**Background**

Schools teach programming and simple robotics with small robots that pupils drive, rewire and add to. A maker of teaching equipment wants a two-wheeled programmable robot for its schools catalogue. Pupils from about ten years old will use it on classroom floors and tables, and through mazes.

**Goals**

- Turn on the spot in a maze lane 250 mm wide.
- Carry 0.5 kg on its top, and still travel at 0.3 m/s or more on a level floor.
- Drive for 90 minutes on one set of AA cells, at 4.5 V.
- Leave at least eight M4 fixing points free on top for add-ons, in rows of 20 mm pitch.
- Let pupils change cells, switch off and plug in leads without tools and without turning the robot over.
- Take no lasting harm from reversed cells, a supply of up to 12 V or a wheel held still.

**Constraints**

- Volume: 5,000 a year.
- Storage: a tray space of 220 x 220 mm, 100 mm high, with the robot ready to run.
- Mass: under 500 g with cells.
- Surroundings: dry rooms with smooth, level floors.
- School bench supplies have 5.5 x 2.1 mm plugs, centre positive. School computers connect by micro-USB leads with plug bodies up to 7 mm thick.
- The maker is a general small-products firm. It has machining, casting, sheet and press work, printing, wood and wire work, plastics and rubber moulding and circuit assembly in house or close by, and buys standard parts from catalogues. Its mould tools have side slides along two square axes and no lifters.

# The design

**A body that turns in its lane**

The 250 mm lane decides the outline. Two driven wheels on one axle let the robot spin about the middle of that axle, so what counts is the farthest corner from that point. I need flat faces for the gearmotors and for add-ons, and a top about 160 mm across for cells and electronics. With the axle 20.5 mm behind the centre, a 159 mm square has its front corners √(100² + 79.5²) = 128 mm away. It needs 256 mm and sticks. A round body turns well but has no flat faces. An octagon 159 mm across keeps eight faces, each 57 mm wide, and brings the front corners in to 104 mm. The battery holder's front corner then reaches farthest, at 106 mm, so the circle is 211 mm.

The wheels stand outside the body. Inside it, each would need a slot about 45 mm long through the deck, where the electronics and add-ons go. Outside, the width is 2 x (83 + 15) = 196 mm, which the tray allows.

**Drive**

I reckon on 425 g for the robot and 500 g of load, 9.1 N in all. With the load at the middle, about 2.3 N rests on a ball caster and 6.8 N on the tyres. Taking 0.3 for the ball sliding in its cup and 0.03 for rolling tyres, the drag is 0.7 + 0.2 = 0.9 N. At 33 mm radius that is 0.03 N m, or 0.015 N m a wheel.

A stock TT gearmotor of 48:1 stalls at 0.06 N m and runs at 185 rpm unloaded on 4.5 V. At 0.015 N m it keeps three quarters of that, 139 rpm, which is 0.48 m/s. A 120:1 version would pull harder, but even unloaded it turns at 74 rpm and gives 0.26 m/s, too slow. So 48:1 it is, with 65 mm tyres.

With the load near one side, a wheel carries about 6 N. Its middle is 14 mm outside the shoulder of the nylon shaft, so the moment is 84 N mm. On a flatted section of about 10 mm³ that makes 8 MPa, which is modest. The gearbox's plain plastic bores are the real limit, and they need a wear test.

Each gearbox lies against the inside of its flap. A 4 mm stud locates it, and two M3 x 25 screws run through 4 mm of wall, 18.6 mm of gearbox and a nut. The moulded wall has 0.6 degrees of draft, which would tilt the axle, so two upright lands carry the gearbox. The hub's nose, 7.8 mm across, reaches into a 9.4 mm hole in the flap and grips all 8 mm of the shaft's flats. About 0.75 mm stays free round the nose for the gearmotor's play.

**Keeping the tyres on the floor**

One front ball would let the robot tip back when a full load sits well behind the axle, so I put a ball at each end. Four rigid contacts in one plane would rock, and any bump could lift a driven tyre. The balls therefore stand 1.5 mm above the tread. The cells sit at the front, so the robot leans onto the front ball by 1.5 mm in 90 mm, about 1 degree, and the rear ball hangs 2.3 mm clear. A sprung caster would follow rougher floors, but it adds moving parts that a level classroom doesn't need.

Each ball is a bought 16 mm steel one, snapped into a nylon cup.

**Frame**

A folded aluminium body is possible. But the solder tails reach 1.7 mm under the driver board, which stands 3 mm above the deck, so bare metal would lie 1.3 mm from live joints. ABS insulates, and 5,000 a year carries a mould. The walls are 4 mm, and the deck has 23 ringed holes of 4.3 mm for M4, a row of nine more, and slots for wires and odd-sized parts.

The tool's slides move along two square axes, so they form the openings in the front, rear and motor flaps. The four corner flaps face diagonally, and their 56 openings are milled after moulding. The ledges that carry the casters would be trapped under the deck without lifters. They become separate ABS flanges, each with two dovetails that slide up into the end flap and are cemented. The caster's load pushes the dovetails against the closed ends of their grooves.

**Power and boards**

Three AA cells give 4.5 V. Under the deck they would be out of the way, but pupils would have to turn the robot over onto its electronics to change them. On top at the front they are easy to reach and put weight ahead of the axle. The holder is polypropylene, because its tabs and fins must flex at each change. Stamped links join the cells, nickel-plated springs press them, and the riveted ends sit 0.4 mm below the holder's outer faces.

The driver board is 81 mm across and the controller 51.4 mm. Side by side with a 59 mm holder they need 191 mm, on a deck 148 mm across. So the controller stands above the driver on six brass posts, which also carry its supply and signals. The driver's power jack is 11 mm high, the plug in it reaches 11.2 mm, and the controller's USB plug lies over both. Posts of 12 mm leave 3.6 mm from the USB plug's middle to the power plug, just enough for a body 7 mm thick.

The cell lead ends in a 5.5 x 2.1 mm plug, so a bench supply uses the same jack. Behind it are a fuse that holds 2 A and trips at 3.5 A, and a transistor switch that opens on reversed cells and above 5.7 V. The motor bridges use 4 A transistors against a stall current of 1.2 A.

The fuse never trips on one stalled motor, so the driver's microcontroller reads each motor's current over a 0.05 ohm resistor. After 1 s above 0.8 A it stops that motor for 10 s. The hardest drive reckoned below takes about 0.7 A, and a stall at 1.1 V a cell still draws about 0.87 A. Pupils' programs run on the controller, so they can't undo this.

The cell lead drops through the central opening, runs aft under the deck, leaves by the rear flap's slot and loops up to the jack. The motor wires rise through deck slots to a pin socket near the driver's edge, and four more sockets and a servo header take leads for add-ons. Screw terminals would hold harder, but pupils would need a screwdriver at each change.

**Putting it together**

The flanges are cemented first, then the gearmotors are tied and bolted in, then the casters. The holder gets its contacts on the bench and is screwed down before the cells cover its screws. The board stack follows, then the wires. The wheels go on after these, since they hide the motor screws, and they pull off again to reach them. Then come the cells, the middle one before the outer two, because its fins bend into their bays, and last the power plug.

**Check against the brief**

- Turning in 250 mm: met, 211 mm.
- 0.5 kg on top: met for the frame. 4.9 N at the middle of the 148 mm deck gives 4.9 x 148 / 4 = 181 N mm, and the narrowest section there, with 41 mm of width left between the openings and 4 mm thick, sees 1.7 MPa, where ABS yields at about 40; wear of the gearbox bores is to be tested.
- 0.3 m/s loaded: missed at the worst place. With the load at the middle I reckon on 0.48 m/s with fresh cells and about 0.31 m/s at 1.1 V a cell. A load at the front edge puts about 6.4 N on the ball. The drag rises to 2 N, the speed falls to about 0.29 m/s even with fresh cells, and the tyres come close to slipping. Heavy loads belong near the middle. Before release both casters must become units whose ball rolls on small bearing balls: at an assumed 0.1, still to be measured, instead of 0.3 the drag here is 0.6 + 0.1 = 0.7 N, below the 0.9 N reckoned for the middle. They cost more, and their fit has to be worked out.
- 90 minutes: at an estimated 0.5 A without a load this takes 0.75 Ah, which alkaline AA cells should give; to be tested.
- Eight free M4 points: met, with more than ten ringed holes clear of boards and holder, twelve of them in four rows of 20 mm pitch.
- Access without tools: met for cells, switch, jack, leads and the controller's USB. Leads need 0.64 mm pins, as common jumper leads have; how well the sockets still grip after many changes is to be tested. The driver's own USB socket faces the holder, which must be unscrewed to load its firmware.
- Misuse: reversed cells and 12 V are blocked by design, to be tested. Two stalled motors draw up to 2.4 A, which may not trip the fuse, and one alone draws 1.2 A, which the fuse never stops, so the driver's microcontroller cuts off each one that draws more than 0.8 A. Two motors stalled together pull the cells' voltage down, and may escape this: with all 11 LEDs lit, new cells give about 2.2 A, the LEDs take up to 0.66 A, and each motor gets about (2.2 - 0.66) / 2 = 0.77 A. The cut-off's delay of 1 s has to be confirmed by a heating test at 5.7 V, the most that a bench supply can feed through the switch. The test must also show that a motor bears a long stall just under 0.8 A, which isn't cut off.
- Tray: met, 196 mm wide, about 186 mm long with its lead and 85 mm high.
- Mass: met as drawn, an estimated 425 g. The rolling casters must add less than 75 g in all, which is to be checked when they are chosen.
- Plugs: met for the supply. A USB body of 7 mm clears the power plug by only 0.1 mm, so that is to be tested.

The rolling casters due before release aren't in the model yet: it still has the balls in plain nylon cups.

Two trade-offs remain. Rigid casters mean that a step of about 2 mm under the rear ball, or the foot of a ramp, can unload the tyres. And the deck's opening for a micro servo lies under the driver board, so it can't be used as the robot stands. Nor can the board move clear of it, as only 68 mm lie between the opening and the holder.

design.py (build123d, millimetres) builds the pieces and their assembly, and ends with product, the parts list, where each made piece names the folder of its shop programs. Its other words: bodies: what moves as one, the first standing still; joins: how the copies of a body hold; joints: a tree, each at 0 in the pose drawn; flexible: thin and springy; rolls: how it runs on the floor; springs: their two ends; cables: drawn only; order: each copy with the way it comes from, and how far; show: about six seconds of the product at work; set: formed after fitting; along: threaded on before the wire is fixed; carries: the load of its use; yearly: how many are made in a year; spec: the ratings, loads, sizes and flows of such a product; drives: what moves each axis; tools: tool points with their payload. Part 1 of 2:

FILE: design.py
"""Octagonal two-wheel robot. +x is forward (the battery end), the right wheel lies at -y."""
import functools
import math

from build123d import *


UP = (Align.CENTER, Align.CENTER, Align.MIN)
DOWN = (Align.CENTER, Align.CENTER, Align.MAX)
DRAFT = 1
FINE_DRAFT = 0.6
SLOPE = math.tan(math.radians(DRAFT))
FINE_SLOPE = math.tan(math.radians(FINE_DRAFT))

# Frame: z = 0 is the flaps' free edge
WALL = 4
FRAME_H = 40
DECK_UNDER = FRAME_H - WALL
FLAP_OUT = 79.5
FLAP_IN = FLAP_OUT - WALL
FLAP_W = 57
FLAP_CORNER = 5
BEND_IN = 1.5
DECK_APOTHEM, DECK_CORNER = FLAP_IN - BEND_IN, 4
GRID = 10
GRID_HOLE = 4.3  # clears M4
RING_APOTHEM = 65
RING_AF = 8
RING_H, RING_FLANK = 1, 15
SLOT_W = 4.3
CROSS_SLOT = (16, 55)  # from, to
LONG_SLOT = (17, 53)
SHORT_SLOT_L = 24
FRONT_SLOTS_X = (44, 54)
REAR_SLOTS_X, REAR_SLOTS_PITCH = -36, 31
HOLE_ROW_X, HOLE_ROW_N = -25, 9
OCTAGONS = [(0, 0, 20), (28, 0, 18), (25, 45, 15), (25, -45, 15)]  # x, y, across flats
SERVO_X, SERVO_L, SERVO_W, SERVO_SCREWS, SERVO_HOLE = -58, 23.5, 12.5, 28.5, 2  # 9 g micro servo
DIMPLES, DIMPLE_D, DIMPLE_DEEP = [(8, 61), (-20.5, -51.5)], 3, 0.3
AXLE_X, AXLE_UP = -20.5, 11.5
AXLE_HOLE = 9.4  # clears the nose of the wheel's hub wherever the gearmotor sits in its play
FLAP_BORE = 12
FLAP_HOLE = 3
FLAP_HOLES = [(7.8, 5.3), (8.7, 12), (15.8, 18.5)]  # along, up; mirrored
FLAP_PEG_HOLE = 4.2  # takes the stud of the TT gearmotor
FLAP_SLOT_UP, FLAP_SLOT_L = 31.5, 18.5
FLAP_RINGS_AT, FLAP_RING_AF, FLAP_RING_HOLE = 23.5, 7, 3.6
RING_RAMP = 0.9  # the slides leave the corner flaps on the slant, so their rings slope on the side toward the flap's middle
END_SLOT_W, END_SLOT_H = 10, 18
EDGE_HOLES_R, EDGE_HOLES_AT, EDGE_HOLE_D, EDGE_HOLE_DEEP = 77.6, 16, 1.8, 5
HOOK_GROOVE_W, HOOK_GROOVE_DEEP, HOOK_GROOVE_H = 3, 2, 18
SEATS, SEAT_H = [(0, 8), (-14, 3)], 24  # along, wide: two upright lands on a motor flap's drafted inside, which keep the axle level

# Caster flange. The shop's moulds have no lifters for a ledge under the deck, so it is moulded apart and dovetailed and cemented into its flap
FLANGE_IN = 62.5
DOVETAIL_PITCH, DOVETAIL_W, DOVETAIL_H, DOVETAIL_BACK, DOVETAIL_ANGLE, CEMENT_GAP = 26, 10.5, 14, 77.7, 25, 0.05
CASTER_X = 69.5
FLANGE_HOLE, FLANGE_SLOT, FLANGE_SLOT_W = 5, (6.5, 24.5), 3.4

# TT gearmotor, a bought unit in its catalogue sizes: z is the output shaft, z = BOX_HALF lies on the flap, the motor is at +x
BOX_T, BOX_W, BOX_CORNER = 18.6, 22.5, 5
BOX_HALF = BOX_T / 2
BOX_NOSE, BOX_END, NECK_END, NECK_WALL = -11, 26.5, 38, 1.05
BOLT_X, BOLT_PITCH, BOLT_HOLE = -AXLE_X, 17.5, 3.2
SHELL_SCREW_X, SHELL_SCREW_PITCH, SHELL_SINK_D, SHELL_SINK = 23.2, 10.8, 4.4, 2
SHELL_SCREW = (2.2, 13, 4.2, 1.8)  # diameter and length of the shank, and of the head
LUG_X, LUG_W, LUG_T, LUG_HOLE = -13.6, 5.2, 3, 2.8
STUD_X, STUD_D, STUD_H = 11.2, 4, 2
HOOK_X, HOOK_L, HOOK_W, HOOK_H = 31.6, 2.4, 4.4, 1.6
STRAP_T, STRAP_W, STRAP_TIP, STRAP_EYE_D = 0.75, 9.4, 29, 14.6
SHAFT_D, SHAFT_FLATS, SHAFT_OUT, SHAFT_FLAT_L = 5.4, 3.7, 9, 8  # TT wheel shaft, alike at both ends
SHAFT_HOLE_D, JOURNAL_PLAY = 1.9, 0.1
MOTOR_D, MOTOR_FLATS, MOTOR_L, CAP_L, CAP_BOSS_D, CAP_BOSS_H, MOTOR_SHAFT_D = 20.1, 15.1, 25, 5, 10, 2, 2  # motor of size 130
MOTOR_TAG_AT, MOTOR_TAG_W, MOTOR_TAG_T, MOTOR_TAG_Y, MOTOR_TAG_OUT = 21.5, 1.8, 0.3, 5.6, 2.5
TIE_X, TIE_W, TIE_T, TIE_HEAD = 41, 2.5, 0.9, (4.5, 4.5, 3.6)

# Wheel: z = 0 is the inner side
TYRE_D, WHEEL_W, WHEEL_IN = 65, 15, 83
RIM_D, RIM_INNER_D, BED_D, DRUM_D, LIP_W = 57, 50, 59.2, 52.4, 2
DISH, WEB = 3.2, 2.8
DOME_D, DOME_H = 18, 2
HUB_BOSS_D, HUB_BOSS_OUT, HUB_CORE_D = 9, 2.7, 3
HUB_NOSE_D = 7.8  # reaches into the flap, and so takes the whole length of the shaft's flats
HUB_GRIP, HUB_PLAY = 0.07, 0.03  # the socket is tight across the TT shaft's flats and clear of its rounds, so that a hand pushes the wheel on
WHEEL_HOLES, WHEEL_HOLE_D, WHEEL_HOLE_CIRCLE = 8, 7.6, 31
RIB_T, RIB_FROM = 1.4, 2.5
TYRE_STRETCH = 1.2  # the tyre is moulded 2% under the rim, and drawn so; stretched on, its tread stands 0.5 further out
BLOCKS, BLOCK_W, BLOCK_FROM, BLOCK_DEEP = 30, 3.7, 3.9, 0.6
SIPE_W, SIPE_FROM, SIPE_DEEP, SIPE_SLANT = 1.1, 1.5, 0.9, 8
CENTRE_GROOVE, FINE_GROOVE, FINE_GROOVE_AT, GROOVE_DEEP = 1.3, 0.5, 2.7, 0.6
SHOULDER_DROP, SHOULDER_R = 1, 0.8

# Caster: z = 0 lies on the flange
BALL_D, CASTER_H = 16, 20  # the balls stay 1.5 above the stretched tyres' tread, so that these keep their grip
BALL_Z = CASTER_H - BALL_D / 2
CUP_D, CUP_T, CUP_H, CUP_ROOM_D, CUP_ROOM_H = 25, 3, 6.3, 13, 2
CUP_PILOT_D, CUP_PILOT_H, CUP_PILOT_BORE = FLANGE_HOLE - 0.2, 2, 2.2  # enters the flange's middle hole
CASTER_SCREWS, EAR_D, WAIST_D, WAIST_AT, CASTER_HOLE = 40, 11.5, 13.5, 14, 2.8
FINGER_W, FINGER_H, FINGER_IN, FINGER_OUT, BARB_R, BARB_Z = 4.2, 17, 9, 12, 7.45, 15.4

# Battery holder for three AA cells (IEC LR6): z = 0 lies on the deck
CELL_D, CELL_L, CELL_NUB_D, CELL_NUB_H, CELL_PITCH = 14.3, 50.3, 5.1, 1.2, 15.4
HOLDER_AT = (51.5, -5)
HOLDER_L, HOLDER_W, HOLDER_H, HOLDER_CORNER = 59, 48, 16.5, 6
HOLDER_FOOT, HOLDER_FLOOR, HOLDER_END, HOLDER_SIDE, HOLDER_SIDE_H = 1.1, 1.4, 2, 1.2, 7.5
FLOOR_Z = HOLDER_FOOT + HOLDER_FLOOR
CELL_Z = FLOOR_Z + CELL_D / 2
HOLDER_FEET, HOLDER_FOOT_D, HOLDER_PAD_D = [(x, y) for x in (-25, 20) for y in (-18.5, 18.5)], 3, 8.5
HOLDER_SCREWS = [(51.2, -2 * GRID), (FRONT_SLOTS_X[1], GRID)]  # on the deck
TAB_L, TAB_PITCH, TAB_WRAP, TAB_WINDOW = 15, 30, 35, 1.8
FIN_T, FIN_ROOT, FIN_L, FIN_H, FIN_GAP, FIN_BARB = 0.8, 1.5, 7, 14.5, 1.3, 0.4
FRONT_HOLE_D, FRONT_HOLE_Z = 3.2, CELL_Z - 1
LINK_T, LINK_D, LINK_CORNER, RIVET_HOLE = 0.3, 8, 3, 3.2
RIVET_D, RIVET_BORE, RIVET_ROLL_D, RIVET_ROLL_H = 3, 2, 5.4, 0.6
PLUS_HEAD = (7, 0.1, 3, 0.6)  # diameter and height of the rim, and of the top; the cell's nub slides up its 14 degree flank
SPRING_HEAD = (5, 1, 4.2, 1.8)  # the spigot that a spring is wound on
RIVET_SINK_D, RIVET_SINK = 7.5, 1  # the live rivets end 0.4 inside the wall's face
TAG_EYE_AT, TAG_W, TAG_EYE, LEAD_HOLE = 8.2, 2.4, 1, 2
SPRING_WIRE, SPRING_COILS, SPRING_FREE = 0.5, 2.5, 7
SPRING_GRIP = 0.3
SPRING_D = SPRING_HEAD[0] - SPRING_GRIP + 2 * SPRING_WIRE
CONTACT_X = HOLDER_L / 2 - HOLDER_END - LINK_T
SPRING_FITTED = 2 * CONTACT_X - PLUS_HEAD[3] - CELL_L

# Boards
BOARD_T, BOARD_AT, BOARD_GAP = 1.6, (-27.5, -3.5), 3
DRIVER_HALF, DRIVER_SIDE, DRIVER_CORNER = 40.5, 18, 3
MOUNT_A, MOUNT_B, BOARD_HOLE = 37.5, 16.5, 3.2
LEFT_MOUNT = (MOUNT_A - 2 * GRID, 37)  # on the deck's grid, so that all three screws and nuts are central in their openings
MOUNTS = [(side * x, y) for x, y in ((MOUNT_A, MOUNT_B), (MOUNT_A, -MOUNT_B), LEFT_MOUNT, (MOUNT_B, -MOUNT_A)) for side in (1, -1)]
USED_MOUNTS = [(MOUNT_A, -MOUNT_B), LEFT_MOUNT, (-MOUNT_A, -MOUNT_B)]
TOUCH_R, TOUCH_PITCH = 38.3, 6.6
CONTROLLER_D, PAD_R = 51.4, 23
PAD_ANGLES = [side + 20 * k for side in (30, 210) for k in range(7)]
POST_ANGLES = PAD_ANGLES[:3] + PAD_ANGLES[7:10]
POST_H, POST_AF = 12, 5
HEADER_PITCH, HEADER_H, LEAD_DOWN = 2.54, 8.5, 3.3
SOCKET_FRONT, SOCKET_TAIL, SOCKET_DEEP, WIRE_Z = 3.5, -6.5, 7, 1.3  # right-angle pin sockets for leads
JACK_AT, JACK_FRONT, JACK_L, JACK_W, JACK_H, JACK_AXIS, JACK_DEEP = (-29.8, 1.2), 13.7, 14.5, 9, 11, 6.5, 9.5
JACK_TABS = [(0, 0, 90), (-6, 0, 90), (-3, -4.7, 0)]  # x, y, turn of each slot
PLUG_D, PLUG_BORE, PLUG_GRIP_D, PLUG_GRIP_L, PLUG_L = 5.5, 2.1, 9.4, 16.5, 26  # DC plug 5.5 x 2.1
PLUG_RIBS, PLUG_RIB_D, PLUG_RIB_FROM, PLUG_RIB_L, PLUG_RIB_ANGLE = 5, 0.6, 5, 6, 16
SLEEVE_W, SLEEVE_L, WIRE_PIN_W, WIRE_PIN_L = 2.5, 12.5, 0.64, 5.5
WIRE_D, LEAD_D = 1.3, 1.6
PIN_GRIP = 0.03
BUTTON_W, BUTTON_H, BUTTON_LID, PLUNGER_D, PLUNGER_TOP = 6.2, 2.9, 0.3, 3.4, 5
SLIDE_L, SLIDE_W, SLIDE_H, SLIDER_W, SLIDER_TOP, SLIDE_THROW = 7.2, 3.5, 2.3, 1.4, 3.8, 1.6
BUZZER_W, BUZZER_H, MICROPHONE_SIZE = 7.5, 3, (3.76, 4.72, 1.25)
PH_W, PH_L, PH_H, PH_MOUTH, PH_WINGS, PH_PITCH = 7.9, 6, 5.5, 4.4, 1.6, 2  # JST PH, side entry
USB_W, USB_H, USB_L, USB_MOUTH, USB_SHELL = 6.9, 1.85, 5, 3.35, 0.3  # USB Micro-B
PIXEL_W, PIXEL_H, MCU_W, MCU_H, BULK_CAP_D, BULK_CAP_H = 3.5, 1.4, 7, 0.9, 5, 5.4
CELL_VOLTS, MOTOR_OHMS = 1.5, 3.75

# Heights above the floor
AXLE_Z = TYRE_D / 2
FRAME_Z = AXLE_Z - AXLE_UP
DECK_Z = FRAME_Z + FRAME_H
DRIVER_Z = DECK_Z + BOARD_GAP
CONTROLLER_Z = DRIVER_Z + BOARD_T + POST_H


def polar(radius, angle, along=0.0):
    """The point at radius on the ray at angle, moved to the left of the ray by along."""
    c, s = math.cos(math.radians(angle)), math.sin(math.radians(angle))
    return radius * c - along * s, radius * s + along * c


def steps(pitch, count):
    return [pitch * (k - (count - 1) / 2) for k in range(count)]


TOUCH_PADS = [polar(TOUCH_R, -45, t) for t in steps(TOUCH_PITCH, 4)]
POSTS = [polar(PAD_R, a) for a in POST_ANGLES]
PADS = [polar(PAD_R, a) for a in PAD_ANGLES]
# Places of the parts on the driver: x, y, turn. Its USB socket only loads the helper's firmware, with the holder
# unscrewed; the user's programs go in at the controller's socket.
MOTOR_SOCKET_AT = (*polar(33.3, 90), 0)
DRIVE_SOCKET_AT = (*polar(33.6, 135), 45)
SPEAKER_SOCKET_AT = (*polar(34, 45, 6), -45)
STRIP_SOCKET_AT = (*polar(34, 45, -5.5), -45)
SIGNAL_SOCKET_AT = (*polar(32.3, -90), 0)
SERVO_HEADER_AT = (*polar(32.7, -135), -45)
DRIVER_USB_AT, DRIVER_PIXEL_AT, DRIVER_RESET_AT, POWER_SWITCH_AT = (37.6, 0, 90), (36.5, -8.5, 0), (-35, 9.7, 0), (-35, -9.2, 0)
DRIVER_MCU_AT, BULK_CAPS_AT = (26, 0, 0), [(-18.4, -30.5, 45), (-12, 31.2, 90)]
# Places of the parts on the controller
MCU_AT, USB_AT, BATTERY_SOCKET_AT, RESET_AT, SLIDE_AT = (-9.75, 0, 180), (-22.4, 0, -90), (19.9, 0, 90), (-2, 0, 90), (9, 0, 90)
BUTTONS_AT, BUZZER_AT, MICROPHONE_AT = [(-1.2, side * 9.9, 90) for side in (-1, 1)], (6.2, -7.7, 0), (4.5, 11, 0)
PIXELS_AT = [(*polar(17.2, angle), angle - 90) for start in (210, 30) for angle in range(start, start + 150, 30)]


# ---------------------------------------------------------------- frame

FLAP_FOOT = FLAP_IN + DECK_UNDER * FINE_SLOPE
BEND_OUT = WALL + BEND_IN


def flap_blank(flange=False):
    """One flap on the +x side, with its bend to the deck. With a flange its free edge turns inward, and else its corners are round."""
    with BuildPart() as flap:
        with BuildSketch(Plane.XZ) as section:
            Polygon((DECK_APOTHEM - 1, FRAME_H), (DECK_APOTHEM - 1, DECK_UNDER), (FLAP_IN, DECK_UNDER), (FLAP_FOOT, 0), (FLAP_OUT, 0), (FLAP_OUT, FRAME_H), align=None)
            fillet([v for v in section.vertices() if abs(v.X - FLAP_OUT) < 0.01 and v.Y > 1], BEND_OUT)
            fillet([v for v in section.vertices() if abs(v.X - FLAP_IN) < 0.01], BEND_IN)
        extrude(amount=FLAP_W, both=True)
        with BuildPart(mode=Mode.INTERSECT) as outline:
            with BuildSketch():
                wide = FLAP_W / 2 + (FLAP_OUT - FLANGE_IN) * FINE_SLOPE
                Polygon((FLANGE_IN, -wide), (FLAP_OUT + 1, -FLAP_W / 2), (FLAP_OUT + 1, FLAP_W / 2), (FLANGE_IN, wide), align=None)
            extrude(amount=FRAME_H + 1)
            if not flange:
                fillet(outline.edges().group_by(Axis.Z)[0].sort_by(Axis.Y)[::3], FLAP_CORNER)
        if flange:
            add(under_bend(), mode=Mode.SUBTRACT)
    return flap.part


def under_bend():
    """What lies outside the bend from a caster flap to its flange."""
    with BuildPart() as corner:
        with BuildSketch(Plane.XZ):
            with Locations((FLAP_OUT - BEND_OUT, BEND_OUT)):
                Rectangle(2 * BEND_OUT, 2 * BEND_OUT, align=(Align.MIN, Align.MAX))
                Circle(BEND_OUT, mode=Mode.SUBTRACT)
        extrude(amount=FLAP_W, both=True)
    return corner.part


def dovetails(front, gap=0.0):
    """A caster flange's two tapered tongues from x = front outward; with a gap, their grooves."""
    back, wide = DOVETAIL_BACK + gap, DOVETAIL_W / 2 + 1.5 * gap
    neck = wide - (back - front) * math.tan(math.radians(DOVETAIL_ANGLE))
    with BuildPart() as tongues:
        with BuildSketch():
            with GridLocations(1, DOVETAIL_PITCH, 1, 2):
                Polygon((front, -neck), (back, -wide), (back, wide), (front, neck), align=None)
        extrude(amount=DOVETAIL_H, taper=FINE_DRAFT)
    return tongues.part


def dovetail_grooves():
    return dovetails(FLAP_IN - 1, CEMENT_GAP)


FLAP_FACE = Plane.YZ.offset(FLAP_OUT)
FLAP_RINGS = [(side * FLAP_RINGS_AT, GRID * k) for side in (1, -1) for k in (1, 2, 3)]
FLAP_SMALL_HOLES = [(side * t, z) for side in (1, -1) for t, z in FLAP_HOLES]
THROUGH_FLAP = WALL + 0.5


def flap_openings():
    """The bore for a round gearmotor and the cable slot, which all flaps without a flange have."""
    with BuildSketch(FLAP_FACE) as openings:
        with Locations((0, AXLE_UP)):
            Circle(FLAP_BORE / 2)
        with Locations((0, FLAP_SLOT_UP)):
            SlotOverall(FLAP_SLOT_L, FLAP_HOLE)
    return openings.sketch


def flap_rings():
    with BuildSketch(FLAP_FACE) as rings:
        with Locations(FLAP_RINGS):
            RegularPolygon(FLAP_RING_AF / 2, 8, major_radius=False, rotation=22.5)
    return rings.sketch


def flap_holes(places, diameter, draft=DRAFT):
    """The diameter holds at the flap's inner face."""
    with BuildPart() as holes:
        with BuildSketch(FLAP_FACE.offset(RING_H)):
            with Locations(places):
                Circle(diameter / 2 + (WALL + RING_H) * math.tan(math.radians(draft)))
        extrude(amount=-THROUGH_FLAP - RING_H, taper=draft)
    return holes.part


def edge_holes():
    with BuildSketch() as holes:
        with Locations([(EDGE_HOLES_R, side * EDGE_HOLES_AT) for side in (1, -1)]):
            Circle(EDGE_HOLE_D / 2)
    return holes.sketch


def hook_groove(forward):
    """The groove in a motor flap's inner face that takes the gearbox's strap hook."""
    with BuildPart() as groove:
        with BuildSketch():
            with Locations((FLAP_IN, forward * (AXLE_X + HOOK_X + HOOK_L / 2))):
                Rectangle(2 * HOOK_GROOVE_DEEP, HOOK_GROOVE_W)
        extrude(amount=HOOK_GROOVE_H, taper=FINE_DRAFT)
    return groove.part


def motor_seats(forward):
    """The lands that a gearmotor is bolted to; above it they take the flap's draft."""
    with BuildPart() as seats:
        for along, wide in SEATS:
            with BuildSketch(Plane.XZ.offset(-forward * along)):
                Polygon((FLAP_IN, 0), (FLAP_IN + 1, 0), (FLAP_IN + 1, DECK_UNDER), (FLAP_IN - (DECK_UNDER - SEAT_H) * FINE_SLOPE, DECK_UNDER), (FLAP_IN, SEAT_H), align=None)
            extrude(amount=wide / 2, both=True)
    return seats.part


def corner_ring(side):
    """On z = 0, with its ramp toward -x (side 1) or +x (side -1)."""
    corners = lambda across: [polar(across / 2, a, across / 2 * math.tan(math.pi / 8)) for a in range(0, 360, 45)]
    with BuildPart() as ring:
        with BuildSketch():
            Polygon([(x - side * RING_RAMP * (side * x < 0), y) for x, y in corners(FLAP_RING_AF)], align=None)
        with BuildSketch(Plane.XY.offset(RING_H)):
            Polygon(corners(FLAP_RING_AF - 2 * RING_H * math.tan(math.radians(RING_FLANK))), align=None)
        loft(ruled=True)
    return ring.part


def corner_flap():
    with BuildPart() as flap:
        add(flap_blank())
        for side in (1, -1):
            with Locations(FLAP_FACE), Locations([at for at in FLAP_RINGS if at[0] * side > 0]):
                add(corner_ring(side))
        extrude(edge_holes(), EDGE_HOLE_DEEP, taper=DRAFT, mode=Mode.SUBTRACT)
    return flap.part


def corner_holes():
    """No slide of the shop's moulds moves square to a corner flap, so these are milled, without draft"""
    with BuildPart() as holes:
        extrude(flap_openings(), -THROUGH_FLAP)
        add(flap_holes(FLAP_RINGS, FLAP_RING_HOLE, draft=0))
        add(flap_holes(FLAP_SMALL_HOLES, FLAP_HOLE, draft=0))
    return holes.part


def motor_flap(forward):
    """forward: 1 if the robot's front lies toward the flap's +y, else -1."""
    peg = (forward * (AXLE_X + STUD_X), AXLE_UP)
    small_holes = [at for at in FLAP_SMALL_HOLES if math.dist(at, peg) > FLAP_HOLE]
    with BuildPart() as flap:
        add(flap_blank())
        add(motor_seats(forward))
        extrude(flap_openings(), -THROUGH_FLAP, taper=DRAFT, mode=Mode.SUBTRACT)
        with BuildSketch(FLAP_FACE):
            with Locations((forward * AXLE_X, AXLE_UP)):
                Circle(AXLE_HOLE / 2)
        extrude(amount=-THROUGH_FLAP, taper=DRAFT, mode=Mode.SUBTRACT)
        for places, diameter in ((small_holes, FLAP_HOLE), ([peg], FLAP_PEG_HOLE), ([(0, AXLE_UP + z) for z in steps(BOLT_PITCH, 2)], BOLT_HOLE)):
            add(flap_holes(places, diameter), mode=Mode.SUBTRACT)
        extrude(edge_holes(), EDGE_HOLE_DEEP, taper=DRAFT, mode=Mode.SUBTRACT)
        add(hook_groove(forward), mode=Mode.SUBTRACT)
    return flap.part


def caster_flap():
    with BuildPart() as flap:
        add(flap_blank(flange=True))
        extrude(flap_rings(), RING_H, taper=RING_FLANK)
        add(flap_holes(FLAP_RINGS, FLAP_RING_HOLE), mode=Mode.SUBTRACT)
        with BuildSketch(FLAP_FACE):
            with Locations((0, FRAME_H / 2)):
                SlotOverall(END_SLOT_H, END_SLOT_W, rotation=90)
        extrude(amount=-THROUGH_FLAP, taper=DRAFT, mode=Mode.SUBTRACT)
        add(dovetail_grooves(), mode=Mode.SUBTRACT)
    return flap.part


MOTOR_FLAPS = [(90, -1), (-90, 1)]
DECK_RINGS = [(a, t) for a in range(0, 360, 45) for t in steps(2 * GRID, 3) if (a, t) != (180, 0)]


@functools.cache
def frame_moulding():
    """The frame as it leaves the mould, with the corner flaps still blank."""
    with BuildPart() as frame:
        with BuildSketch(Plane.XY.offset(DECK_UNDER)) as deck:
            RegularPolygon(DECK_APOTHEM, 8, major_radius=False, rotation=22.5)
            fillet(deck.vertices(), DECK_CORNER)
        extrude(amount=WALL)
        with PolarLocations(0, 4, start_angle=45):
            add(corner_flap())
        with PolarLocations(0, 2):
            add(caster_flap())
        for turn, forward in MOTOR_FLAPS:
            add(motor_flap(forward), rotation=(0, 0, turn))
        with BuildSketch(Plane.XY.offset(FRAME_H)):
            with Locations([polar(RING_APOTHEM, a, t) for a, t in DECK_RINGS]):
                RegularPolygon(RING_AF / 2, 8, major_radius=False, rotation=22.5)
        extrude(amount=RING_H, taper=RING_FLANK)
        with BuildSketch(Plane.XY.offset(FRAME_H)):
            with GridLocations(GRID, sum(CROSS_SLOT), 3, 2):
                SlotOverall(CROSS_SLOT[1] - CROSS_SLOT[0], SLOT_W, rotation=90)
            with Locations([(sum(LONG_SLOT) / 2, GRID * k) for k in (-3, -2, 2, 3)]):
                SlotOverall(LONG_SLOT[1] - LONG_SLOT[0], SLOT_W)
            with Locations([(x, 0) for x in FRONT_SLOTS_X] + [(REAR_SLOTS_X, y) for y in steps(REAR_SLOTS_PITCH, 3)]):
                SlotOverall(SHORT_SLOT_L, SLOT_W, rotation=90)
            for x, y, across in OCTAGONS:
                with Locations((x, y)):
                    RegularPolygon(across / 2, 8, major_radius=False, rotation=22.5)
            with Locations((SERVO_X, 0)):
                Rectangle(SERVO_L, SERVO_W)
        extrude(amount=-WALL, taper=FINE_DRAFT, mode=Mode.SUBTRACT)
        with BuildSketch(Plane.XY.offset(FRAME_H + RING_H)):
            with Locations([polar(RING_APOTHEM, a, t) for a, t in DECK_RINGS] + [(HOLE_ROW_X, y) for y in steps(GRID, HOLE_ROW_N)]):
                Circle(GRID_HOLE / 2)
            with Locations([(SERVO_X + x, 0) for x in steps(SERVO_SCREWS, 2)]):
                Circle(SERVO_HOLE / 2)
        extrude(amount=-WALL - RING_H, taper=FINE_DRAFT, mode=Mode.SUBTRACT)
        with Locations([(x, y, FRAME_H) for x, y in DIMPLES]):
            Cone(DIMPLE_D / 4, DIMPLE_D / 2, DIMPLE_DEEP, align=DOWN, mode=Mode.SUBTRACT)
    return frame.part


def make_frame():
    with BuildPart() as frame:
        add(frame_moulding())
        with PolarLocations(0, 4, start_angle=45):
            add(corner_holes(), mode=Mode.SUBTRACT)
    return frame.part


def flange_openings():
    """The hole for the caster's pilot, and the slots for its screws."""
    with BuildPart() as openings:
        with BuildSketch():
            with Locations((CASTER_X, 0)):
                Circle(FLANGE_HOLE / 2)
                with GridLocations(1, sum(FLANGE_SLOT), 1, 2):
                    SlotOverall(FLANGE_SLOT[1] - FLANGE_SLOT[0], FLANGE_SLOT_W, rotation=90)
        extrude(amount=WALL, taper=DRAFT)
    return openings.part


@functools.cache
def make_caster_flange():
    """In the frame's coordinates, at the front flap. The caster's load presses its tongues against the ends of their grooves."""
    with BuildPart() as flange:
        with BuildSketch() as plan:
            with Locations((FLANGE_IN, 0)):
                Rectangle(FLAP_FOOT - FLANGE_IN, FLAP_W, align=(Align.MIN, Align.CENTER))
            fillet(plan.vertices().group_by(Axis.X)[0], FLAP_CORNER)
        extrude(amount=WALL, taper=FINE_DRAFT)
        add(dovetails(FLAP_IN))
        chamfer(flange.edges().group_by(Axis.Z)[-1], 0.4)
        add(under_bend(), mode=Mode.SUBTRACT)
        add(flange_openings(), mode=Mode.SUBTRACT)
    return flange.part


# ---------------------------------------------------------------- gearmotor: the outside of the bought unit, whose gears and rotor stay undrawn

def can_outline(grow=0.0):
    """The motor can's section, with its flats across y."""
    with BuildSketch() as outline:
        Circle(MOTOR_D / 2 + grow)
        Rectangle(2 * MOTOR_D, MOTOR_FLATS + 2 * grow, mode=Mode.INTERSECT)
    return outline.sketch


NECK_HALF = MOTOR_FLATS / 2 + NECK_WALL
BOLTS = [(BOLT_X, y) for y in steps(BOLT_PITCH, 2)]
SHELL_SCREWS = [(SHELL_SCREW_X, y) for y in steps(SHELL_SCREW_PITCH, 2)]


def make_gearbox():
    """Both shells, which meet at z = 0; the stud's side lies on the flap."""
    with BuildPart() as box:
        with BuildSketch() as outline:
            with Locations(((BOX_NOSE + BOX_END) / 2, 0)):
                Rectangle(BOX_END - BOX_NOSE, BOX_W)
            fillet(outline.vertices().group_by(Axis.X)[0], BOX_CORNER)
        extrude(amount=BOX_HALF, taper=FINE_DRAFT)
        fillet(box.edges().group_by(Axis.Z)[-1], 0.6)
        mirror(about=Plane.XY)
        extrude(Plane.YZ.offset(BOX_END - 1) * can_outline(NECK_WALL), NECK_END - BOX_END + 1)
        extrude(Plane.YZ.offset(BOX_END) * can_outline(), MOTOR_L, mode=Mode.SUBTRACT)
        with BuildSketch(Plane.XZ):
            Polygon((HOOK_X, NECK_HALF), (HOOK_X + HOOK_L, NECK_HALF), (HOOK_X + HOOK_L / 3, NECK_HALF + HOOK_H), (HOOK_X, NECK_HALF + HOOK_H), align=None)
            mirror(about=Plane.XZ)
        extrude(amount=HOOK_W / 2, both=True)
        with BuildSketch():
            with Locations((LUG_X + 0.25, 0)):
                RectangleRounded(LUG_W + 0.5, LUG_W, 0.4)
            with Locations((LUG_X, 0)):
                Circle(LUG_HOLE / 2, mode=Mode.SUBTRACT)
        extrude(amount=LUG_T / 2, both=True)
        with Locations((STUD_X, 0, BOX_HALF)):
            Cylinder(STUD_D / 2, STUD_H, align=UP)
        chamfer(box.edges().group_by(Axis.Z)[-1], 0.4)
        Hole((SHAFT_D + JOURNAL_PLAY) / 2)
        with Locations(BOLTS):
            Hole(BOLT_HOLE / 2)
        with Locations(Plane.XY.offset(-BOX_HALF).rotated((180, 0, 0))), Locations(SHELL_SCREWS):
            CounterBoreHole(SHELL_SCREW[0] / 2, SHELL_SINK_D / 2, SHELL_SINK, SHELL_SINK + SHELL_SCREW[1] + 1)
    return box.part


def make_shell_screws():
    """The two that close the gearbox, drawn as one piece"""
    with BuildPart() as screws:
        with Locations([(x, y, BOX_HALF - SHELL_SINK) for x, y in SHELL_SCREWS]):
            add(make_pan_screw(*SHELL_SCREW))
    return screws.part


SHAFT_SHOULDER = SHAFT_OUT - SHAFT_FLAT_L  # the hub is pressed on up to here


def make_output_shaft():
    """Its middle is z = 0."""
    with BuildPart() as shaft:
        Cylinder(SHAFT_D / 2, BOX_T + 2 * SHAFT_OUT)
        with Locations([(0, 0, z) for z in steps(BOX_T + 2 * SHAFT_OUT - SHAFT_FLAT_L, 2)]):
            Cylinder(SHAFT_HOLE_D / 2, SHAFT_FLAT_L, mode=Mode.SUBTRACT)
            with GridLocations(1, SHAFT_FLATS + SHAFT_D, 1, 2):
                Box(SHAFT_D, SHAFT_D, SHAFT_FLAT_L, mode=Mode.SUBTRACT)
        ends = shaft.faces().sort_by(Axis.Z)
        chamfer(ends[0].outer_wire().edges() + ends[-1].outer_wire().edges(), 0.3)
    return shaft.part


def make_motor_strap():
    """About the motor's axis, which is x; the legs lie on the can's flats at +z and -z."""
    end, can, bend = BOX_END + MOTOR_L, MOTOR_FLATS / 2, 1.5
    with BuildPart() as strap:
        with BuildSketch(Plane.XZ):
            Polygon((STRAP_TIP, NECK_HALF), (NECK_END + 0.2, NECK_HALF), (TIE_X - 0.5, can), (end - bend, can), (end, can - bend), (end, 0), (end + STRAP_T, 0), (end + STRAP_T, can - bend + 0.3),
                    (end - bend + 0.3, can + STRAP_T), (TIE_X - 0.2, can + STRAP_T), (NECK_END + 0.5, NECK_HALF + STRAP_T), (STRAP_TIP, NECK_HALF + STRAP_T), align=None)
            mirror(about=Plane.XZ)
        extrude(amount=STRAP_EYE_D / 2, both=True)
        with BuildPart(mode=Mode.INTERSECT):
            Box(4 * end, STRAP_W, 2 * BOX_T)
            with Locations((end, 0, 0)):
                Cylinder(STRAP_EYE_D / 2, 2 * bend, rotation=(0, 90, 0))
        with Locations((HOOK_X + HOOK_L / 2 + 0.2, 0, 0)):
            Box(HOOK_L + 0.4, HOOK_W + 0.4, 2 * BOX_T, mode=Mode.SUBTRACT)
        with Locations((end, 0, 0)):
            Cylinder(CAP_BOSS_D / 2 + 0.15, 4 * STRAP_T, rotation=(0, 90, 0), mode=Mode.SUBTRACT)
    return strap.part


def make_cable_tie():
    """Drawn round can and strap, about the motor's axis; the head lies on the side away from the flap."""
    corner = (math.sqrt(MOTOR_D ** 2 - MOTOR_FLATS ** 2) / 2, MOTOR_FLATS / 2)
    top = (STRAP_W / 2, MOTOR_FLATS / 2 + STRAP_T)
    with BuildPart() as tie:
        with BuildSketch(Plane.YZ.offset(TIE_X)) as loop:
            add(can_outline())
            Polygon([(sx * y, sz * z) for sx, sz, order in ((1, 1, 1), (-1, 1, -1), (-1, -1, 1), (1, -1, -1)) for y, z in (corner, top)[::order]], align=None)
            inside = loop.sketch_local
            offset(amount=TIE_T)
            add(inside, mode=Mode.SUBTRACT)
        extrude(amount=TIE_W)
        with Locations((TIE_X + TIE_W / 2, 0, -top[1])):
            Box(*TIE_HEAD, align=DOWN)
            Box(TIE_W, TIE_T, TIE_HEAD[2] + 1.5, align=DOWN)
    return tie.part


def make_motor_can():
    """z runs from the can's front face to the end cap."""
    with BuildPart() as can:
        extrude(can_outline(), MOTOR_L - CAP_L)
        fillet(can.edges().group_by(Axis.Z)[0], 0.9)
        with Locations([(x, y, MOTOR_L - CAP_L) for x in steps(MOTOR_D, 2) for y in steps(3, 2)]):
            Box(1.5, 0.8, 2, align=DOWN, mode=Mode.SUBTRACT)  # slits that free the tabs for the cap
        Cylinder(MOTOR_SHAFT_D / 2, MOTOR_L + CAP_BOSS_H, align=UP)  # the rotor's end, which shows in the cap
    return can.part


def make_motor_end_cap():
    with BuildPart() as cap:
        extrude(Plane.XY.offset(MOTOR_L - CAP_L) * can_outline(), CAP_L)
        chamfer(cap.edges().group_by(Axis.Z)[-1], 1.5)
        with Locations((0, 0, MOTOR_L)):
            Cylinder(CAP_BOSS_D / 2, CAP_BOSS_H, align=UP)
        Hole(MOTOR_SHAFT_D / 2 + 0.3)
        add(make_motor_tags(), mode=Mode.SUBTRACT)
    return cap.part


def make_motor_tags():
    """The brushes' solder tags stand half out of the cap; they are separate conductors, drawn as one piece"""
    with BuildPart() as tags:
        with Locations([(x, -MOTOR_FLATS / 2, MOTOR_TAG_AT) for x in steps(2 * MOTOR_TAG_Y, 2)]):
            Box(MOTOR_TAG_T, 2 * MOTOR_TAG_OUT, MOTOR_TAG_W)
    return tags.part


# ---------------------------------------------------------------- wheel

WEB_TOP = WHEEL_W - DISH
WEB_UNDER = WEB_TOP - WEB
HUB_NOSE_OUT = WHEEL_IN - FLAP_IN - SHAFT_SHOULDER
SOCKET_L = SHAFT_FLAT_L + 0.3
SOCKET_END = SOCKET_L - HUB_NOSE_OUT
BED_FALL = (WHEEL_W / 2 - LIP_W) * SLOPE


def hub_socket():
    """The room for the TT shaft. Its rounds have draft; its flats have none, and grip evenly along the shaft."""
    with BuildPart() as socket:
        with Locations((0, 0, SOCKET_END)):
            Cone((SHAFT_D + HUB_PLAY) / 2 + SOCKET_L * FINE_SLOPE, (SHAFT_D + HUB_PLAY) / 2, SOCKET_L, align=DOWN)
            Box(HUB_NOSE_D, SHAFT_FLATS - HUB_GRIP, SOCKET_L, align=DOWN, mode=Mode.INTERSECT)
    return socket.part


@functools.cache
def make_wheel_hub():
    mid, bed, rim, inner, drum, dome, boss, nose = WHEEL_W / 2, BED_D / 2, RIM_D / 2, RIM_INNER_D / 2, DRUM_D / 2, DOME_D / 2, HUB_BOSS_D / 2, HUB_NOSE_D / 2
    with BuildPart() as hub:
        with BuildSketch(Plane.XZ) as section:
            Polygon((0, -HUB_NOSE_OUT), (nose, -HUB_NOSE_OUT), (nose + (HUB_NOSE_OUT - HUB_BOSS_OUT) * SLOPE, -HUB_BOSS_OUT), (boss, 1 - HUB_BOSS_OUT),
                    (boss + (WEB_UNDER + HUB_BOSS_OUT) * SLOPE, WEB_UNDER + DOME_H), (dome - WEB, WEB_UNDER + DOME_H), (dome - WEB + 1, WEB_UNDER),
                    (drum - WEB_UNDER * SLOPE, WEB_UNDER), (drum, 0), (rim - LIP_W * SLOPE, 0), (rim, LIP_W), (bed - BED_FALL, LIP_W), (bed, mid), (bed - BED_FALL, WHEEL_W - LIP_W), (rim, WHEEL_W - LIP_W), (rim - LIP_W * SLOPE, WHEEL_W),
                    (inner, WHEEL_W), (inner - 0.6, WEB_TOP), (dome, WEB_TOP), (dome - 0.6, WEB_TOP + DOME_H), (0, WEB_TOP + DOME_H), align=None)
            fillet([v for v in section.vertices() if v.Y > WHEEL_W - 0.01], 0.6)
            fillet([v for v in section.vertices() if abs(v.Y - WEB_TOP) < 0.01], 0.6)
            fillet([v for v in section.vertices() if abs(v.Y - WEB_TOP - DOME_H) < 0.01 and v.X > 1], 1.3)
        revolve(axis=Axis.Z)
        with BuildSketch(Plane.XY.offset(WEB_UNDER + DOME_H)):
            with PolarLocations((boss + drum) / 2, WHEEL_HOLES, start_angle=180 / WHEEL_HOLES):
                Rectangle(drum - boss + 1, RIB_T)
        extrude(amount=RIB_FROM - WEB_UNDER - DOME_H, taper=FINE_DRAFT)
        with BuildSketch(Plane.XY.offset(WEB_TOP)):
            with PolarLocations(WHEEL_HOLE_CIRCLE / 2, WHEEL_HOLES):
                Circle(WHEEL_HOLE_D / 2)
        extrude(amount=-WEB, taper=3, mode=Mode.SUBTRACT)
        add(hub_socket(), mode=Mode.SUBTRACT)
        chamfer(hub.faces().sort_by(Axis.Z)[0].inner_wires()[0].edges(), 0.3)
        with Locations((0, 0, SOCKET_END)):
            Cone(HUB_CORE_D / 2, HUB_CORE_D / 2 - 0.1, WEB_UNDER + DOME_H - SOCKET_END, align=UP, mode=Mode.SUBTRACT)
    return hub.part


@functools.cache
def make_tyre():
    """Its middle plane is z = 0."""
    half, tread, bed, rim = WHEEL_W / 2, TYRE_D / 2, (BED_D - TYRE_STRETCH) / 2, (RIM_D - TYRE_STRETCH) / 2
    lean = math.degrees(math.atan(SHOULDER_DROP / (half - FINE_GROOVE_AT)))
    shoulder = Plane(origin=(tread, 0, FINE_GROOVE_AT), x_dir=(0, 1, 0), z_dir=(math.cos(math.radians(lean)), 0, math.sin(math.radians(lean))))
    from_groove = (Align.CENTER, Align.MIN)
    with BuildPart() as pattern:
        with BuildSketch(shoulder.offset(-BLOCK_DEEP)):
            with Locations((0, BLOCK_FROM - FINE_GROOVE_AT)):
                RectangleRounded(BLOCK_W, half, 0.5, align=from_groove)
        extrude(amount=2)
        with BuildSketch(shoulder.rotated((0, 0, 180 / BLOCKS)).move(Location(Vector(*polar(tread, 180 / BLOCKS)) - Vector(tread, 0))).offset(-SIPE_DEEP)):
            skew = math.tan(math.radians(SIPE_SLANT))
            Polygon([(side * SIPE_W / 2 + skew * (z - half / 2 - 1), z - FINE_GROOVE_AT) for side, z in ((-1, SIPE_FROM), (1, SIPE_FROM), (1, half + 1), (-1, half + 1))], align=None)
        extrude(amount=2)
        mirror(about=Plane.XY)
    with BuildPart() as tyre:
        with BuildSketch(Plane.XZ) as section:
            Polygon((bed, 0), (tread, 0), (tread, FINE_GROOVE_AT), (tread - SHOULDER_DROP, half), (rim, half), (rim, half - LIP_W), (bed - BED_FALL, half - LIP_W), align=None)
            fillet(section.vertices().group_by(Axis.Y)[-1].sort_by(Axis.X)[-1], SHOULDER_R)
            with Locations((tread, 0)):
                Rectangle(2 * GROOVE_DEEP, CENTRE_GROOVE, mode=Mode.SUBTRACT)
            with Locations((tread, FINE_GROOVE_AT)):
                Rectangle(GROOVE_DEEP, FINE_GROOVE, mode=Mode.SUBTRACT)
            mirror(about=Plane.XZ)
        revolve(axis=Axis.Z)
        with PolarLocations(0, BLOCKS, start_angle=90 / BLOCKS):
            add(pattern.part, mode=Mode.SUBTRACT)
    return tyre.part

# ---------------------------------------------------------------- caster

FINGER_INSIDE = [(FINGER_IN, 0), (BALL_D / 2 + 0.3, BALL_Z + 1), (BARB_R, BARB_Z)]


def finger_sweep(profile):
    """A profile (r, z), turned about the ball's axis and kept where the four fingers stand."""
    with BuildPart() as fingers:
        with BuildSketch():
            Rectangle(2 * CUP_D, FINGER_W)
            Rectangle(FINGER_W, 2 * CUP_D)
        extrude(amount=CASTER_H, taper=FINE_DRAFT)
        revolve(Plane.XZ * profile, Axis.Z, mode=Mode.INTERSECT)
    return fingers.part


def finger_windows():
    """Open under each barb, so that the mould needs no slide."""
    with BuildSketch() as profile:
        Polygon((BARB_R - 0.4, 0), *FINGER_INSIDE, align=None)
    return finger_sweep(profile.sketch)


@functools.cache
def make_caster_cup():
    with BuildSketch() as finger:
        Polygon((FINGER_OUT, 0), (FINGER_OUT - 1, FINGER_H), (BARB_R + 1, FINGER_H), (BARB_R + 0.02, BARB_Z + 0.5), *FINGER_INSIDE[::-1], align=None)
        fillet(finger.vertices().group_by(Axis.Y)[-1].sort_by(Axis.X)[-1], 1.5)
    with BuildPart() as cup:
        with BuildSketch() as plate:
            Circle(CUP_D / 2)
            with GridLocations(1, 2 * WAIST_AT, 1, 2):
                Circle(WAIST_D / 2)
            with GridLocations(1, CASTER_SCREWS, 1, 2):
                Circle(EAR_D / 2)
            fillet([v for v in plate.vertices() if 4 < abs(v.X) < WAIST_D / 2], 2.5)
        extrude(amount=CUP_T)
        fillet(cup.edges().group_by(Axis.Z)[-1], 0.8)
        with Locations((0, 0, CUP_T)):
            Cone(FINGER_OUT - 2.5, BARB_R - 1, CUP_H - CUP_T, align=UP)
        add(finger_sweep(finger.sketch))
        add(finger_windows(), mode=Mode.SUBTRACT)
        with Locations((0, 0, BALL_Z + 0.1)):
            Sphere(BALL_D / 2 + 0.1, rotation=(90, 0, 0), mode=Mode.SUBTRACT)
        Cone(CUP_ROOM_D / 2 - 0.5, CUP_ROOM_D / 2 - 1.5, CUP_ROOM_H, align=UP, mode=Mode.SUBTRACT)  # cored
        with Locations((0, 0, -CUP_PILOT_H)):
            high = CUP_PILOT_H + CUP_ROOM_H
            Cone(CUP_PILOT_D / 2 - CUP_PILOT_H * SLOPE, CUP_PILOT_D / 2 + CUP_ROOM_H * SLOPE, high, align=UP)
            Cone(CUP_PILOT_BORE / 2, CUP_PILOT_BORE / 2 - high * SLOPE, high, align=UP, mode=Mode.SUBTRACT)
        chamfer(cup.edges().group_by(Axis.Z)[0].sort_by(SortBy.RADIUS)[-1], 0.4)
        with GridLocations(1, CASTER_SCREWS, 1, 2):
            Hole(CASTER_HOLE / 2)
    return cup.part


def make_caster_ball():
    with BuildPart() as ball:
        Sphere(BALL_D / 2)
    return ball.part


# ---------------------------------------------------------------- battery holder

SIDE_IN = HOLDER_W / 2 - HOLDER_SIDE
TAB_R = SIDE_IN - CELL_PITCH
TAB_TIP = (CELL_PITCH + polar(TAB_R, TAB_WRAP)[0], CELL_Z + polar(TAB_R, TAB_WRAP)[1])
HOLDER_HOLES = [(x - HOLDER_AT[0], y - HOLDER_AT[1]) for x, y in HOLDER_SCREWS]
FIN_IN, FIN_PITCH = (CELL_PITCH - FIN_T) / 2, HOLDER_L - 2 * (HOLDER_END + FIN_GAP) - FIN_L
FIN_TIP = (CELL_D / 2 - FIN_BARB, CELL_Z + 2.6)
LEAD_Y, LEAD_Z = CELL_PITCH - polar(TAG_EYE_AT, 45)[0], CELL_Z - polar(TAG_EYE_AT, 45)[1]


def tab_windows():
    """Open under the four tabs and the four fins' barbs that keep the cells in, so that the mould can form them"""
    with BuildPart() as windows:
        for x in steps(TAB_PITCH, 2):
            with BuildSketch(Plane.YZ.offset(x)):
                with BuildLine():
                    Polyline(TAB_TIP, (SIDE_IN - TAB_WINDOW, 0), (SIDE_IN + CELL_Z * FINE_SLOPE, 0), (SIDE_IN, CELL_Z))
                    RadiusArc((SIDE_IN, CELL_Z), TAB_TIP, -TAB_R)
                make_face()
                mirror(about=Plane.YZ)
            extrude(amount=TAB_L / 2, both=True)
        for x in steps(FIN_PITCH, 2):
            with BuildSketch(Plane.YZ.offset(x)):
                Polygon(FIN_TIP, (FIN_TIP[0] - 1.5, CELL_Z), (FIN_TIP[0] - 2, 0), (FIN_IN + CELL_Z * FINE_SLOPE, 0), (FIN_IN, CELL_Z + 0.5), align=None)
                mirror(about=Plane.YZ)
            extrude(amount=FIN_L / 2, both=True)
    return windows.part


def holder_bay():
    """The room for the cells, which has its nominal length at the rivets' height."""
    with BuildPart() as bay:
        with BuildSketch(Plane.XY.offset(HOLDER_H)):
            Rectangle(HOLDER_L - 2 * HOLDER_END + 2 * (HOLDER_H - CELL_Z) * FINE_SLOPE, 2 * SIDE_IN + 2 * (HOLDER_H - FLOOR_Z) * FINE_SLOPE)
        extrude(amount=FLOOR_Z - HOLDER_H, taper=FINE_DRAFT)
    return bay.part


@functools.cache
def make_battery_holder():
    half_l, half_w = HOLDER_L / 2, HOLDER_W / 2
    inner = half_l - HOLDER_END
    with BuildPart() as tabs:
        with BuildSketch(Plane.YZ):
            with Locations((CELL_PITCH, CELL_Z)):
                Circle(TAB_R + HOLDER_SIDE)
                Circle(TAB_R, mode=Mode.SUBTRACT)
                Polygon((0, 0), (HOLDER_W, 0), polar(HOLDER_W, TAB_WRAP), align=None, mode=Mode.INTERSECT)
            Polygon((SIDE_IN, FLOOR_Z), (half_w, FLOOR_Z), (half_w, CELL_Z), (SIDE_IN, CELL_Z), align=None)
            mirror(about=Plane.YZ)
        extrude(amount=TAB_L / 2, both=True)
        with BuildSketch(Plane.XZ):
            with Locations((0, CELL_Z + polar(TAB_R + HOLDER_SIDE, TAB_WRAP)[1])):
                RectangleRounded(TAB_L, 2 * HOLDER_H, 2, align=(Align.CENTER, Align.MAX))
        extrude(amount=HOLDER_W, both=True, mode=Mode.INTERSECT)
    with BuildPart() as fins:
        with BuildSketch(Plane.YZ):
            Polygon((FIN_IN, FLOOR_Z), (FIN_IN + FIN_ROOT, FLOOR_Z), (FIN_IN + FIN_T + 0.06, CELL_Z - 1), (FIN_IN + FIN_T, FIN_H), (FIN_IN + 0.25, FIN_H), FIN_TIP, (FIN_IN, CELL_Z + 0.5), align=None)
            mirror(about=Plane.YZ)
        extrude(amount=FIN_L / 2, both=True)
        with BuildSketch(Plane.XY.offset(FLOOR_Z)):
            Rectangle(FIN_L, HOLDER_W)
        extrude(amount=HOLDER_H, taper=FINE_DRAFT, mode=Mode.INTERSECT)
    with BuildPart() as holder:
        with BuildSketch(Plane.YZ) as end:
            with Locations((0, HOLDER_FOOT)):
                Rectangle(HOLDER_W, HOLDER_H - HOLDER_FOOT, align=(Align.CENTER, Align.MIN))
            fillet(end.vertices().group_by(Axis.Y)[-1], HOLDER_CORNER)
        extrude(amount=half_l, both=True)
        add(holder_bay(), mode=Mode.SUBTRACT)
        with Locations((0, 0, HOLDER_SIDE_H)):
            Box(2 * inner - 1, HOLDER_W + 1, HOLDER_H, align=UP, mode=Mode.SUBTRACT)
        with GridLocations(TAB_PITCH, 1, 2, 1):
            add(tabs.part)
        with GridLocations(FIN_PITCH, 1, 2, 1):
            add(fins.part)
        add(tab_windows(), mode=Mode.SUBTRACT)
        with Locations(HOLDER_FEET):
            Cylinder(HOLDER_FOOT_D / 2, HOLDER_FOOT, align=UP)
        with Locations(HOLDER_HOLES):
            Cylinder(HOLDER_PAD_D / 2, HOLDER_FOOT, align=UP)
        with Locations([(x, y, FLOOR_Z) for x, y in HOLDER_HOLES]):
            Cone(1.5, 3.4, 1.9, align=DOWN, mode=Mode.SUBTRACT)  # for ISO 10642 M3
            Hole(BOLT_HOLE / 2)
        with BuildSketch(Plane.YZ):
            with Locations([(y, CELL_Z) for y in steps(CELL_PITCH, 3)]):
                Circle(RIVET_HOLE / 2)
        extrude(amount=half_l, both=True, mode=Mode.SUBTRACT)
        with Locations([(side * half_l, y, CELL_Z) for side in (1, -1) for y in steps(CELL_PITCH, 3)]):
            Cylinder(RIVET_SINK_D / 2, 2 * RIVET_SINK, rotation=(0, 90, 0), mode=Mode.SUBTRACT)
        with Locations([(-half_l, y, LEAD_Z) for y in steps(2 * LEAD_Y, 2)]):
            Cylinder(LEAD_HOLE / 2, 2 * HOLDER_END + 0.6, rotation=(0, 90, 0), mode=Mode.SUBTRACT)
        with Locations([(half_l, y, FRONT_HOLE_Z) for y in steps(CELL_PITCH, 2)]):
            Cylinder(FRONT_HOLE_D / 2, 2 * HOLDER_END + 0.6, rotation=(0, 90, 0), mode=Mode.SUBTRACT)
    return holder.part


def make_contact_link():
    with BuildPart() as link:
        with BuildSketch():
            RectangleRounded(CELL_PITCH + LINK_D, LINK_D, LINK_CORNER)
            with GridLocations(CELL_PITCH, 1, 2, 1):
                Circle(RIVET_HOLE / 2, mode=Mode.SUBTRACT)
        extrude(amount=LINK_T)
    return link.part


def make_solder_tag():
    with BuildPart() as tag:
        with BuildSketch():
            Circle(LINK_D / 2)
            with Locations((TAG_EYE_AT / 2, 0)):
                SlotCenterToCenter(TAG_EYE_AT, TAG_W)
            Circle(RIVET_HOLE / 2, mode=Mode.SUBTRACT)
            with Locations((TAG_EYE_AT, 0)):
                Circle(TAG_EYE / 2, mode=Mode.SUBTRACT)
        extrude(amount=LINK_T)
    return tag.part


def make_contact_rivet(rim_d, rim_h, top_d, top_h):
    """As set: the head stands on z = 0."""
    grip = LINK_T + HOLDER_END - RIVET_SINK
    with BuildPart() as rivet:
        Cylinder(rim_d / 2, rim_h, align=UP)
        with Locations((0, 0, rim_h)):
            Cone(rim_d / 2, top_d / 2, top_h - rim_h, align=UP)
        Cylinder(RIVET_D / 2, grip, align=DOWN)
        with Locations((0, 0, -grip)):
            Cylinder(RIVET_ROLL_D / 2, RIVET_ROLL_H, align=DOWN)
        Cylinder(RIVET_BORE / 2, grip + RIVET_ROLL_H, align=DOWN, mode=Mode.SUBTRACT)
        fillet(rivet.edges().group_by(Axis.Z)[0], RIVET_ROLL_H - 0.1)
    return rivet.part


def make_contact_spring():
    with BuildPart() as spring:
        Cylinder(SPRING_D / 2, SPRING_FITTED, align=UP)
        Hole(SPRING_D / 2 - SPRING_WIRE)
    return spring.part


def make_cell():
    with BuildPart() as cell:
        Cylinder(CELL_D / 2, CELL_L - CELL_NUB_H, align=UP)
        fillet(cell.edges().filter_by(GeomType.CIRCLE), 0.5)
        Cylinder(CELL_NUB_D / 2, CELL_L, align=UP)
        fillet(cell.edges().group_by(Axis.Z)[-1], 0.4)
    return cell.part


# ---------------------------------------------------------------- boards and the parts that stand on them

def place(at, z=0.0):
    return Location((at[0], at[1], z), at[2] if len(at) > 2 else 0)


def pin_grid(pitch, columns, rows=1):
    return [(x, y) for y in steps(pitch, rows) for x in steps(pitch, columns)]


LEAD_SOCKETS = [(MOTOR_SOCKET_AT, 6), (DRIVE_SOCKET_AT, 6), (SPEAKER_SOCKET_AT, 2), (STRIP_SOCKET_AT, 3)]
HEADERS = [(SIGNAL_SOCKET_AT, 8), (SERVO_HEADER_AT, 4)]
HEADER_DRILL, JACK_SLOT = 1, (3, 1)


def driver_outline():
    with BuildSketch() as outline:
        Polygon([polar(DRIVER_HALF, a, side * DRIVER_SIDE) for a in range(0, 360, 90) for side in (-1, 1)], align=None)
        fillet(outline.vertices(), DRIVER_CORNER)
    return outline.sketch


def make_driver_board():
    with BuildPart() as board:
        with BuildSketch():
            add(driver_outline())
            with Locations(MOUNTS + TOUCH_PADS + POSTS):
                Circle(BOARD_HOLE / 2, mode=Mode.SUBTRACT)
            for at, poles in LEAD_SOCKETS:
                with Locations(place(at)), Locations([(x, SOCKET_TAIL) for x in steps(HEADER_PITCH, poles)]):
                    Circle(HEADER_DRILL / 2, mode=Mode.SUBTRACT)
            for at, columns in HEADERS:
                with Locations(place(at)), Locations(pin_grid(HEADER_PITCH, columns, 3)):
                    Circle(HEADER_DRILL / 2, mode=Mode.SUBTRACT)
            with Locations(JACK_AT), Locations([place(tab) for tab in JACK_TABS]):
                SlotOverall(*JACK_SLOT, mode=Mode.SUBTRACT)
        extrude(amount=BOARD_T)
    return board.part


def make_controller_board():
    with BuildPart() as board:
        Cylinder(CONTROLLER_D / 2, BOARD_T, align=UP)
        with Locations(PADS):
            Hole(BOARD_HOLE / 2)
    return board.part


def make_lead_socket(poles):
    """Lies on z = 0; the leads' pins enter from +y. Housing and contacts are drawn as one"""
    with BuildPart() as socket:
        with Locations((0, SOCKET_FRONT, 0)):
            Box(poles * HEADER_PITCH, HEADER_H, 2 * WIRE_Z, align=(Align.CENTER, Align.MAX, Align.MIN))
        with Locations([(x, SOCKET_FRONT, WIRE_Z) for x in steps(HEADER_PITCH, poles)]):
            Box(WIRE_PIN_W - PIN_GRIP, 2 * SOCKET_DEEP, WIRE_PIN_W - PIN_GRIP, mode=Mode.SUBTRACT)
        with Locations([(x, SOCKET_TAIL, WIRE_Z) for x in steps(HEADER_PITCH, poles)]):
            Box(0.6, 2, 0.3, align=(Align.CENTER, Align.MIN, Align.CENTER))
            Box(0.6, 0.3, WIRE_Z + LEAD_DOWN, align=DOWN)
    return socket.part


def make_signal_socket():
    """Housing and contacts are drawn as one"""
    with BuildPart() as socket:
        Box(8 * HEADER_PITCH, 3 * HEADER_PITCH, HEADER_H, align=UP)
        with BuildSketch(Plane.XY.offset(HEADER_H)):
            with Locations(pin_grid(HEADER_PITCH, 8, 3)):
                Rectangle(1.7, 1.7)
        extrude(amount=-0.6, taper=30, mode=Mode.SUBTRACT)
        with Locations([(x, y, 2) for x, y in pin_grid(HEADER_PITCH, 8, 3)]):
            Box(1, 1, 6, align=UP, mode=Mode.SUBTRACT)
        with Locations(pin_grid(HEADER_PITCH, 8, 3)):
            Box(0.6, 0.3, LEAD_DOWN, align=DOWN)
    return socket.part


def make_servo_header():
    with BuildPart() as header:
        with BuildSketch():
            with GridLocations(HEADER_PITCH, 1, 4, 1):
                RectangleRounded(HEADER_PITCH + 0.1, 3 * HEADER_PITCH, 0.5)
            with Locations(pin_grid(HEADER_PITCH, 4, 3)):
                Rectangle(WIRE_PIN_W - PIN_GRIP, WIRE_PIN_W - PIN_GRIP, mode=Mode.SUBTRACT)
        extrude(amount=2.5)
    return header.part


def make_servo_pin():
    with BuildPart() as pin:
        Box(WIRE_PIN_W, WIRE_PIN_W, LEAD_DOWN + HEADER_H, align=UP)
        chamfer(pin.faces().filter_by(Axis.Z).edges(), 0.15)
    return pin.part


JACK_MOUTH = Plane(origin=(-JACK_FRONT, 0, JACK_AXIS), z_dir=(1, 0, 0))


def make_jack_body():
    """The centre pin's tag is at the origin; the plug enters from -x."""
    with BuildPart() as body:
        with Locations((-JACK_FRONT, 0, 0)):
            Box(3.5, JACK_W, JACK_H, align=(Align.MIN, Align.CENTER, Align.MIN))
            Box(JACK_L, JACK_W, JACK_AXIS, align=(Align.MIN, Align.CENTER, Align.MIN))
        with Locations(JACK_MOUTH):
            Cylinder(JACK_W / 2 - 0.4, JACK_L, align=UP)
            Cylinder(PLUG_D / 2 + 0.45, JACK_DEEP, align=UP, mode=Mode.SUBTRACT)
        add(make_jack_contacts(), mode=Mode.SUBTRACT)
    return body.part


def make_jack_contacts():
    """Centre pin, sleeve spring and switch tag are separate conductors, drawn as one piece"""
    with BuildPart() as contacts:
        with Locations(JACK_MOUTH.offset(1)):
            Cylinder(PLUG_BORE / 2, JACK_L - 1, align=UP)
        for tab, top in zip(JACK_TABS, (JACK_AXIS, JACK_AXIS - PLUG_D / 2, 3.5)):
            with Locations(place(tab, -LEAD_DOWN)):
                Box(JACK_SLOT[0] - 0.1, 0.3, LEAD_DOWN + top, align=UP)
    return contacts.part


def make_plug_grip():
    """z runs from the jack's mouth to the lead."""
    grip = PLUG_GRIP_D / 2
    with BuildPart() as plug:
        with BuildSketch(Plane.XZ):
            with BuildLine():
                ThreePointArc((grip - 0.3, 0), (grip, PLUG_GRIP_L / 3), (grip - 0.8, PLUG_GRIP_L))
                Polyline((grip - 0.8, PLUG_GRIP_L), (2.5, PLUG_L), (0, PLUG_L), (0, 0), (grip - 0.3, 0))
            make_face()
            for k in range(3):
                with Locations((grip - 0.8 - 0.45 * k, PLUG_GRIP_L + 0.5 + 3 * k)):
                    Rectangle(2, 1, mode=Mode.SUBTRACT)
        revolve(axis=Axis.Z)
        with Locations([(*polar(grip - 0.15, side + a), PLUG_RIB_FROM) for side in (-45, 135) for a in steps(PLUG_RIB_ANGLE, PLUG_RIBS)]):
            Cylinder(PLUG_RIB_D / 2, PLUG_RIB_L, align=UP)
    return plug.part
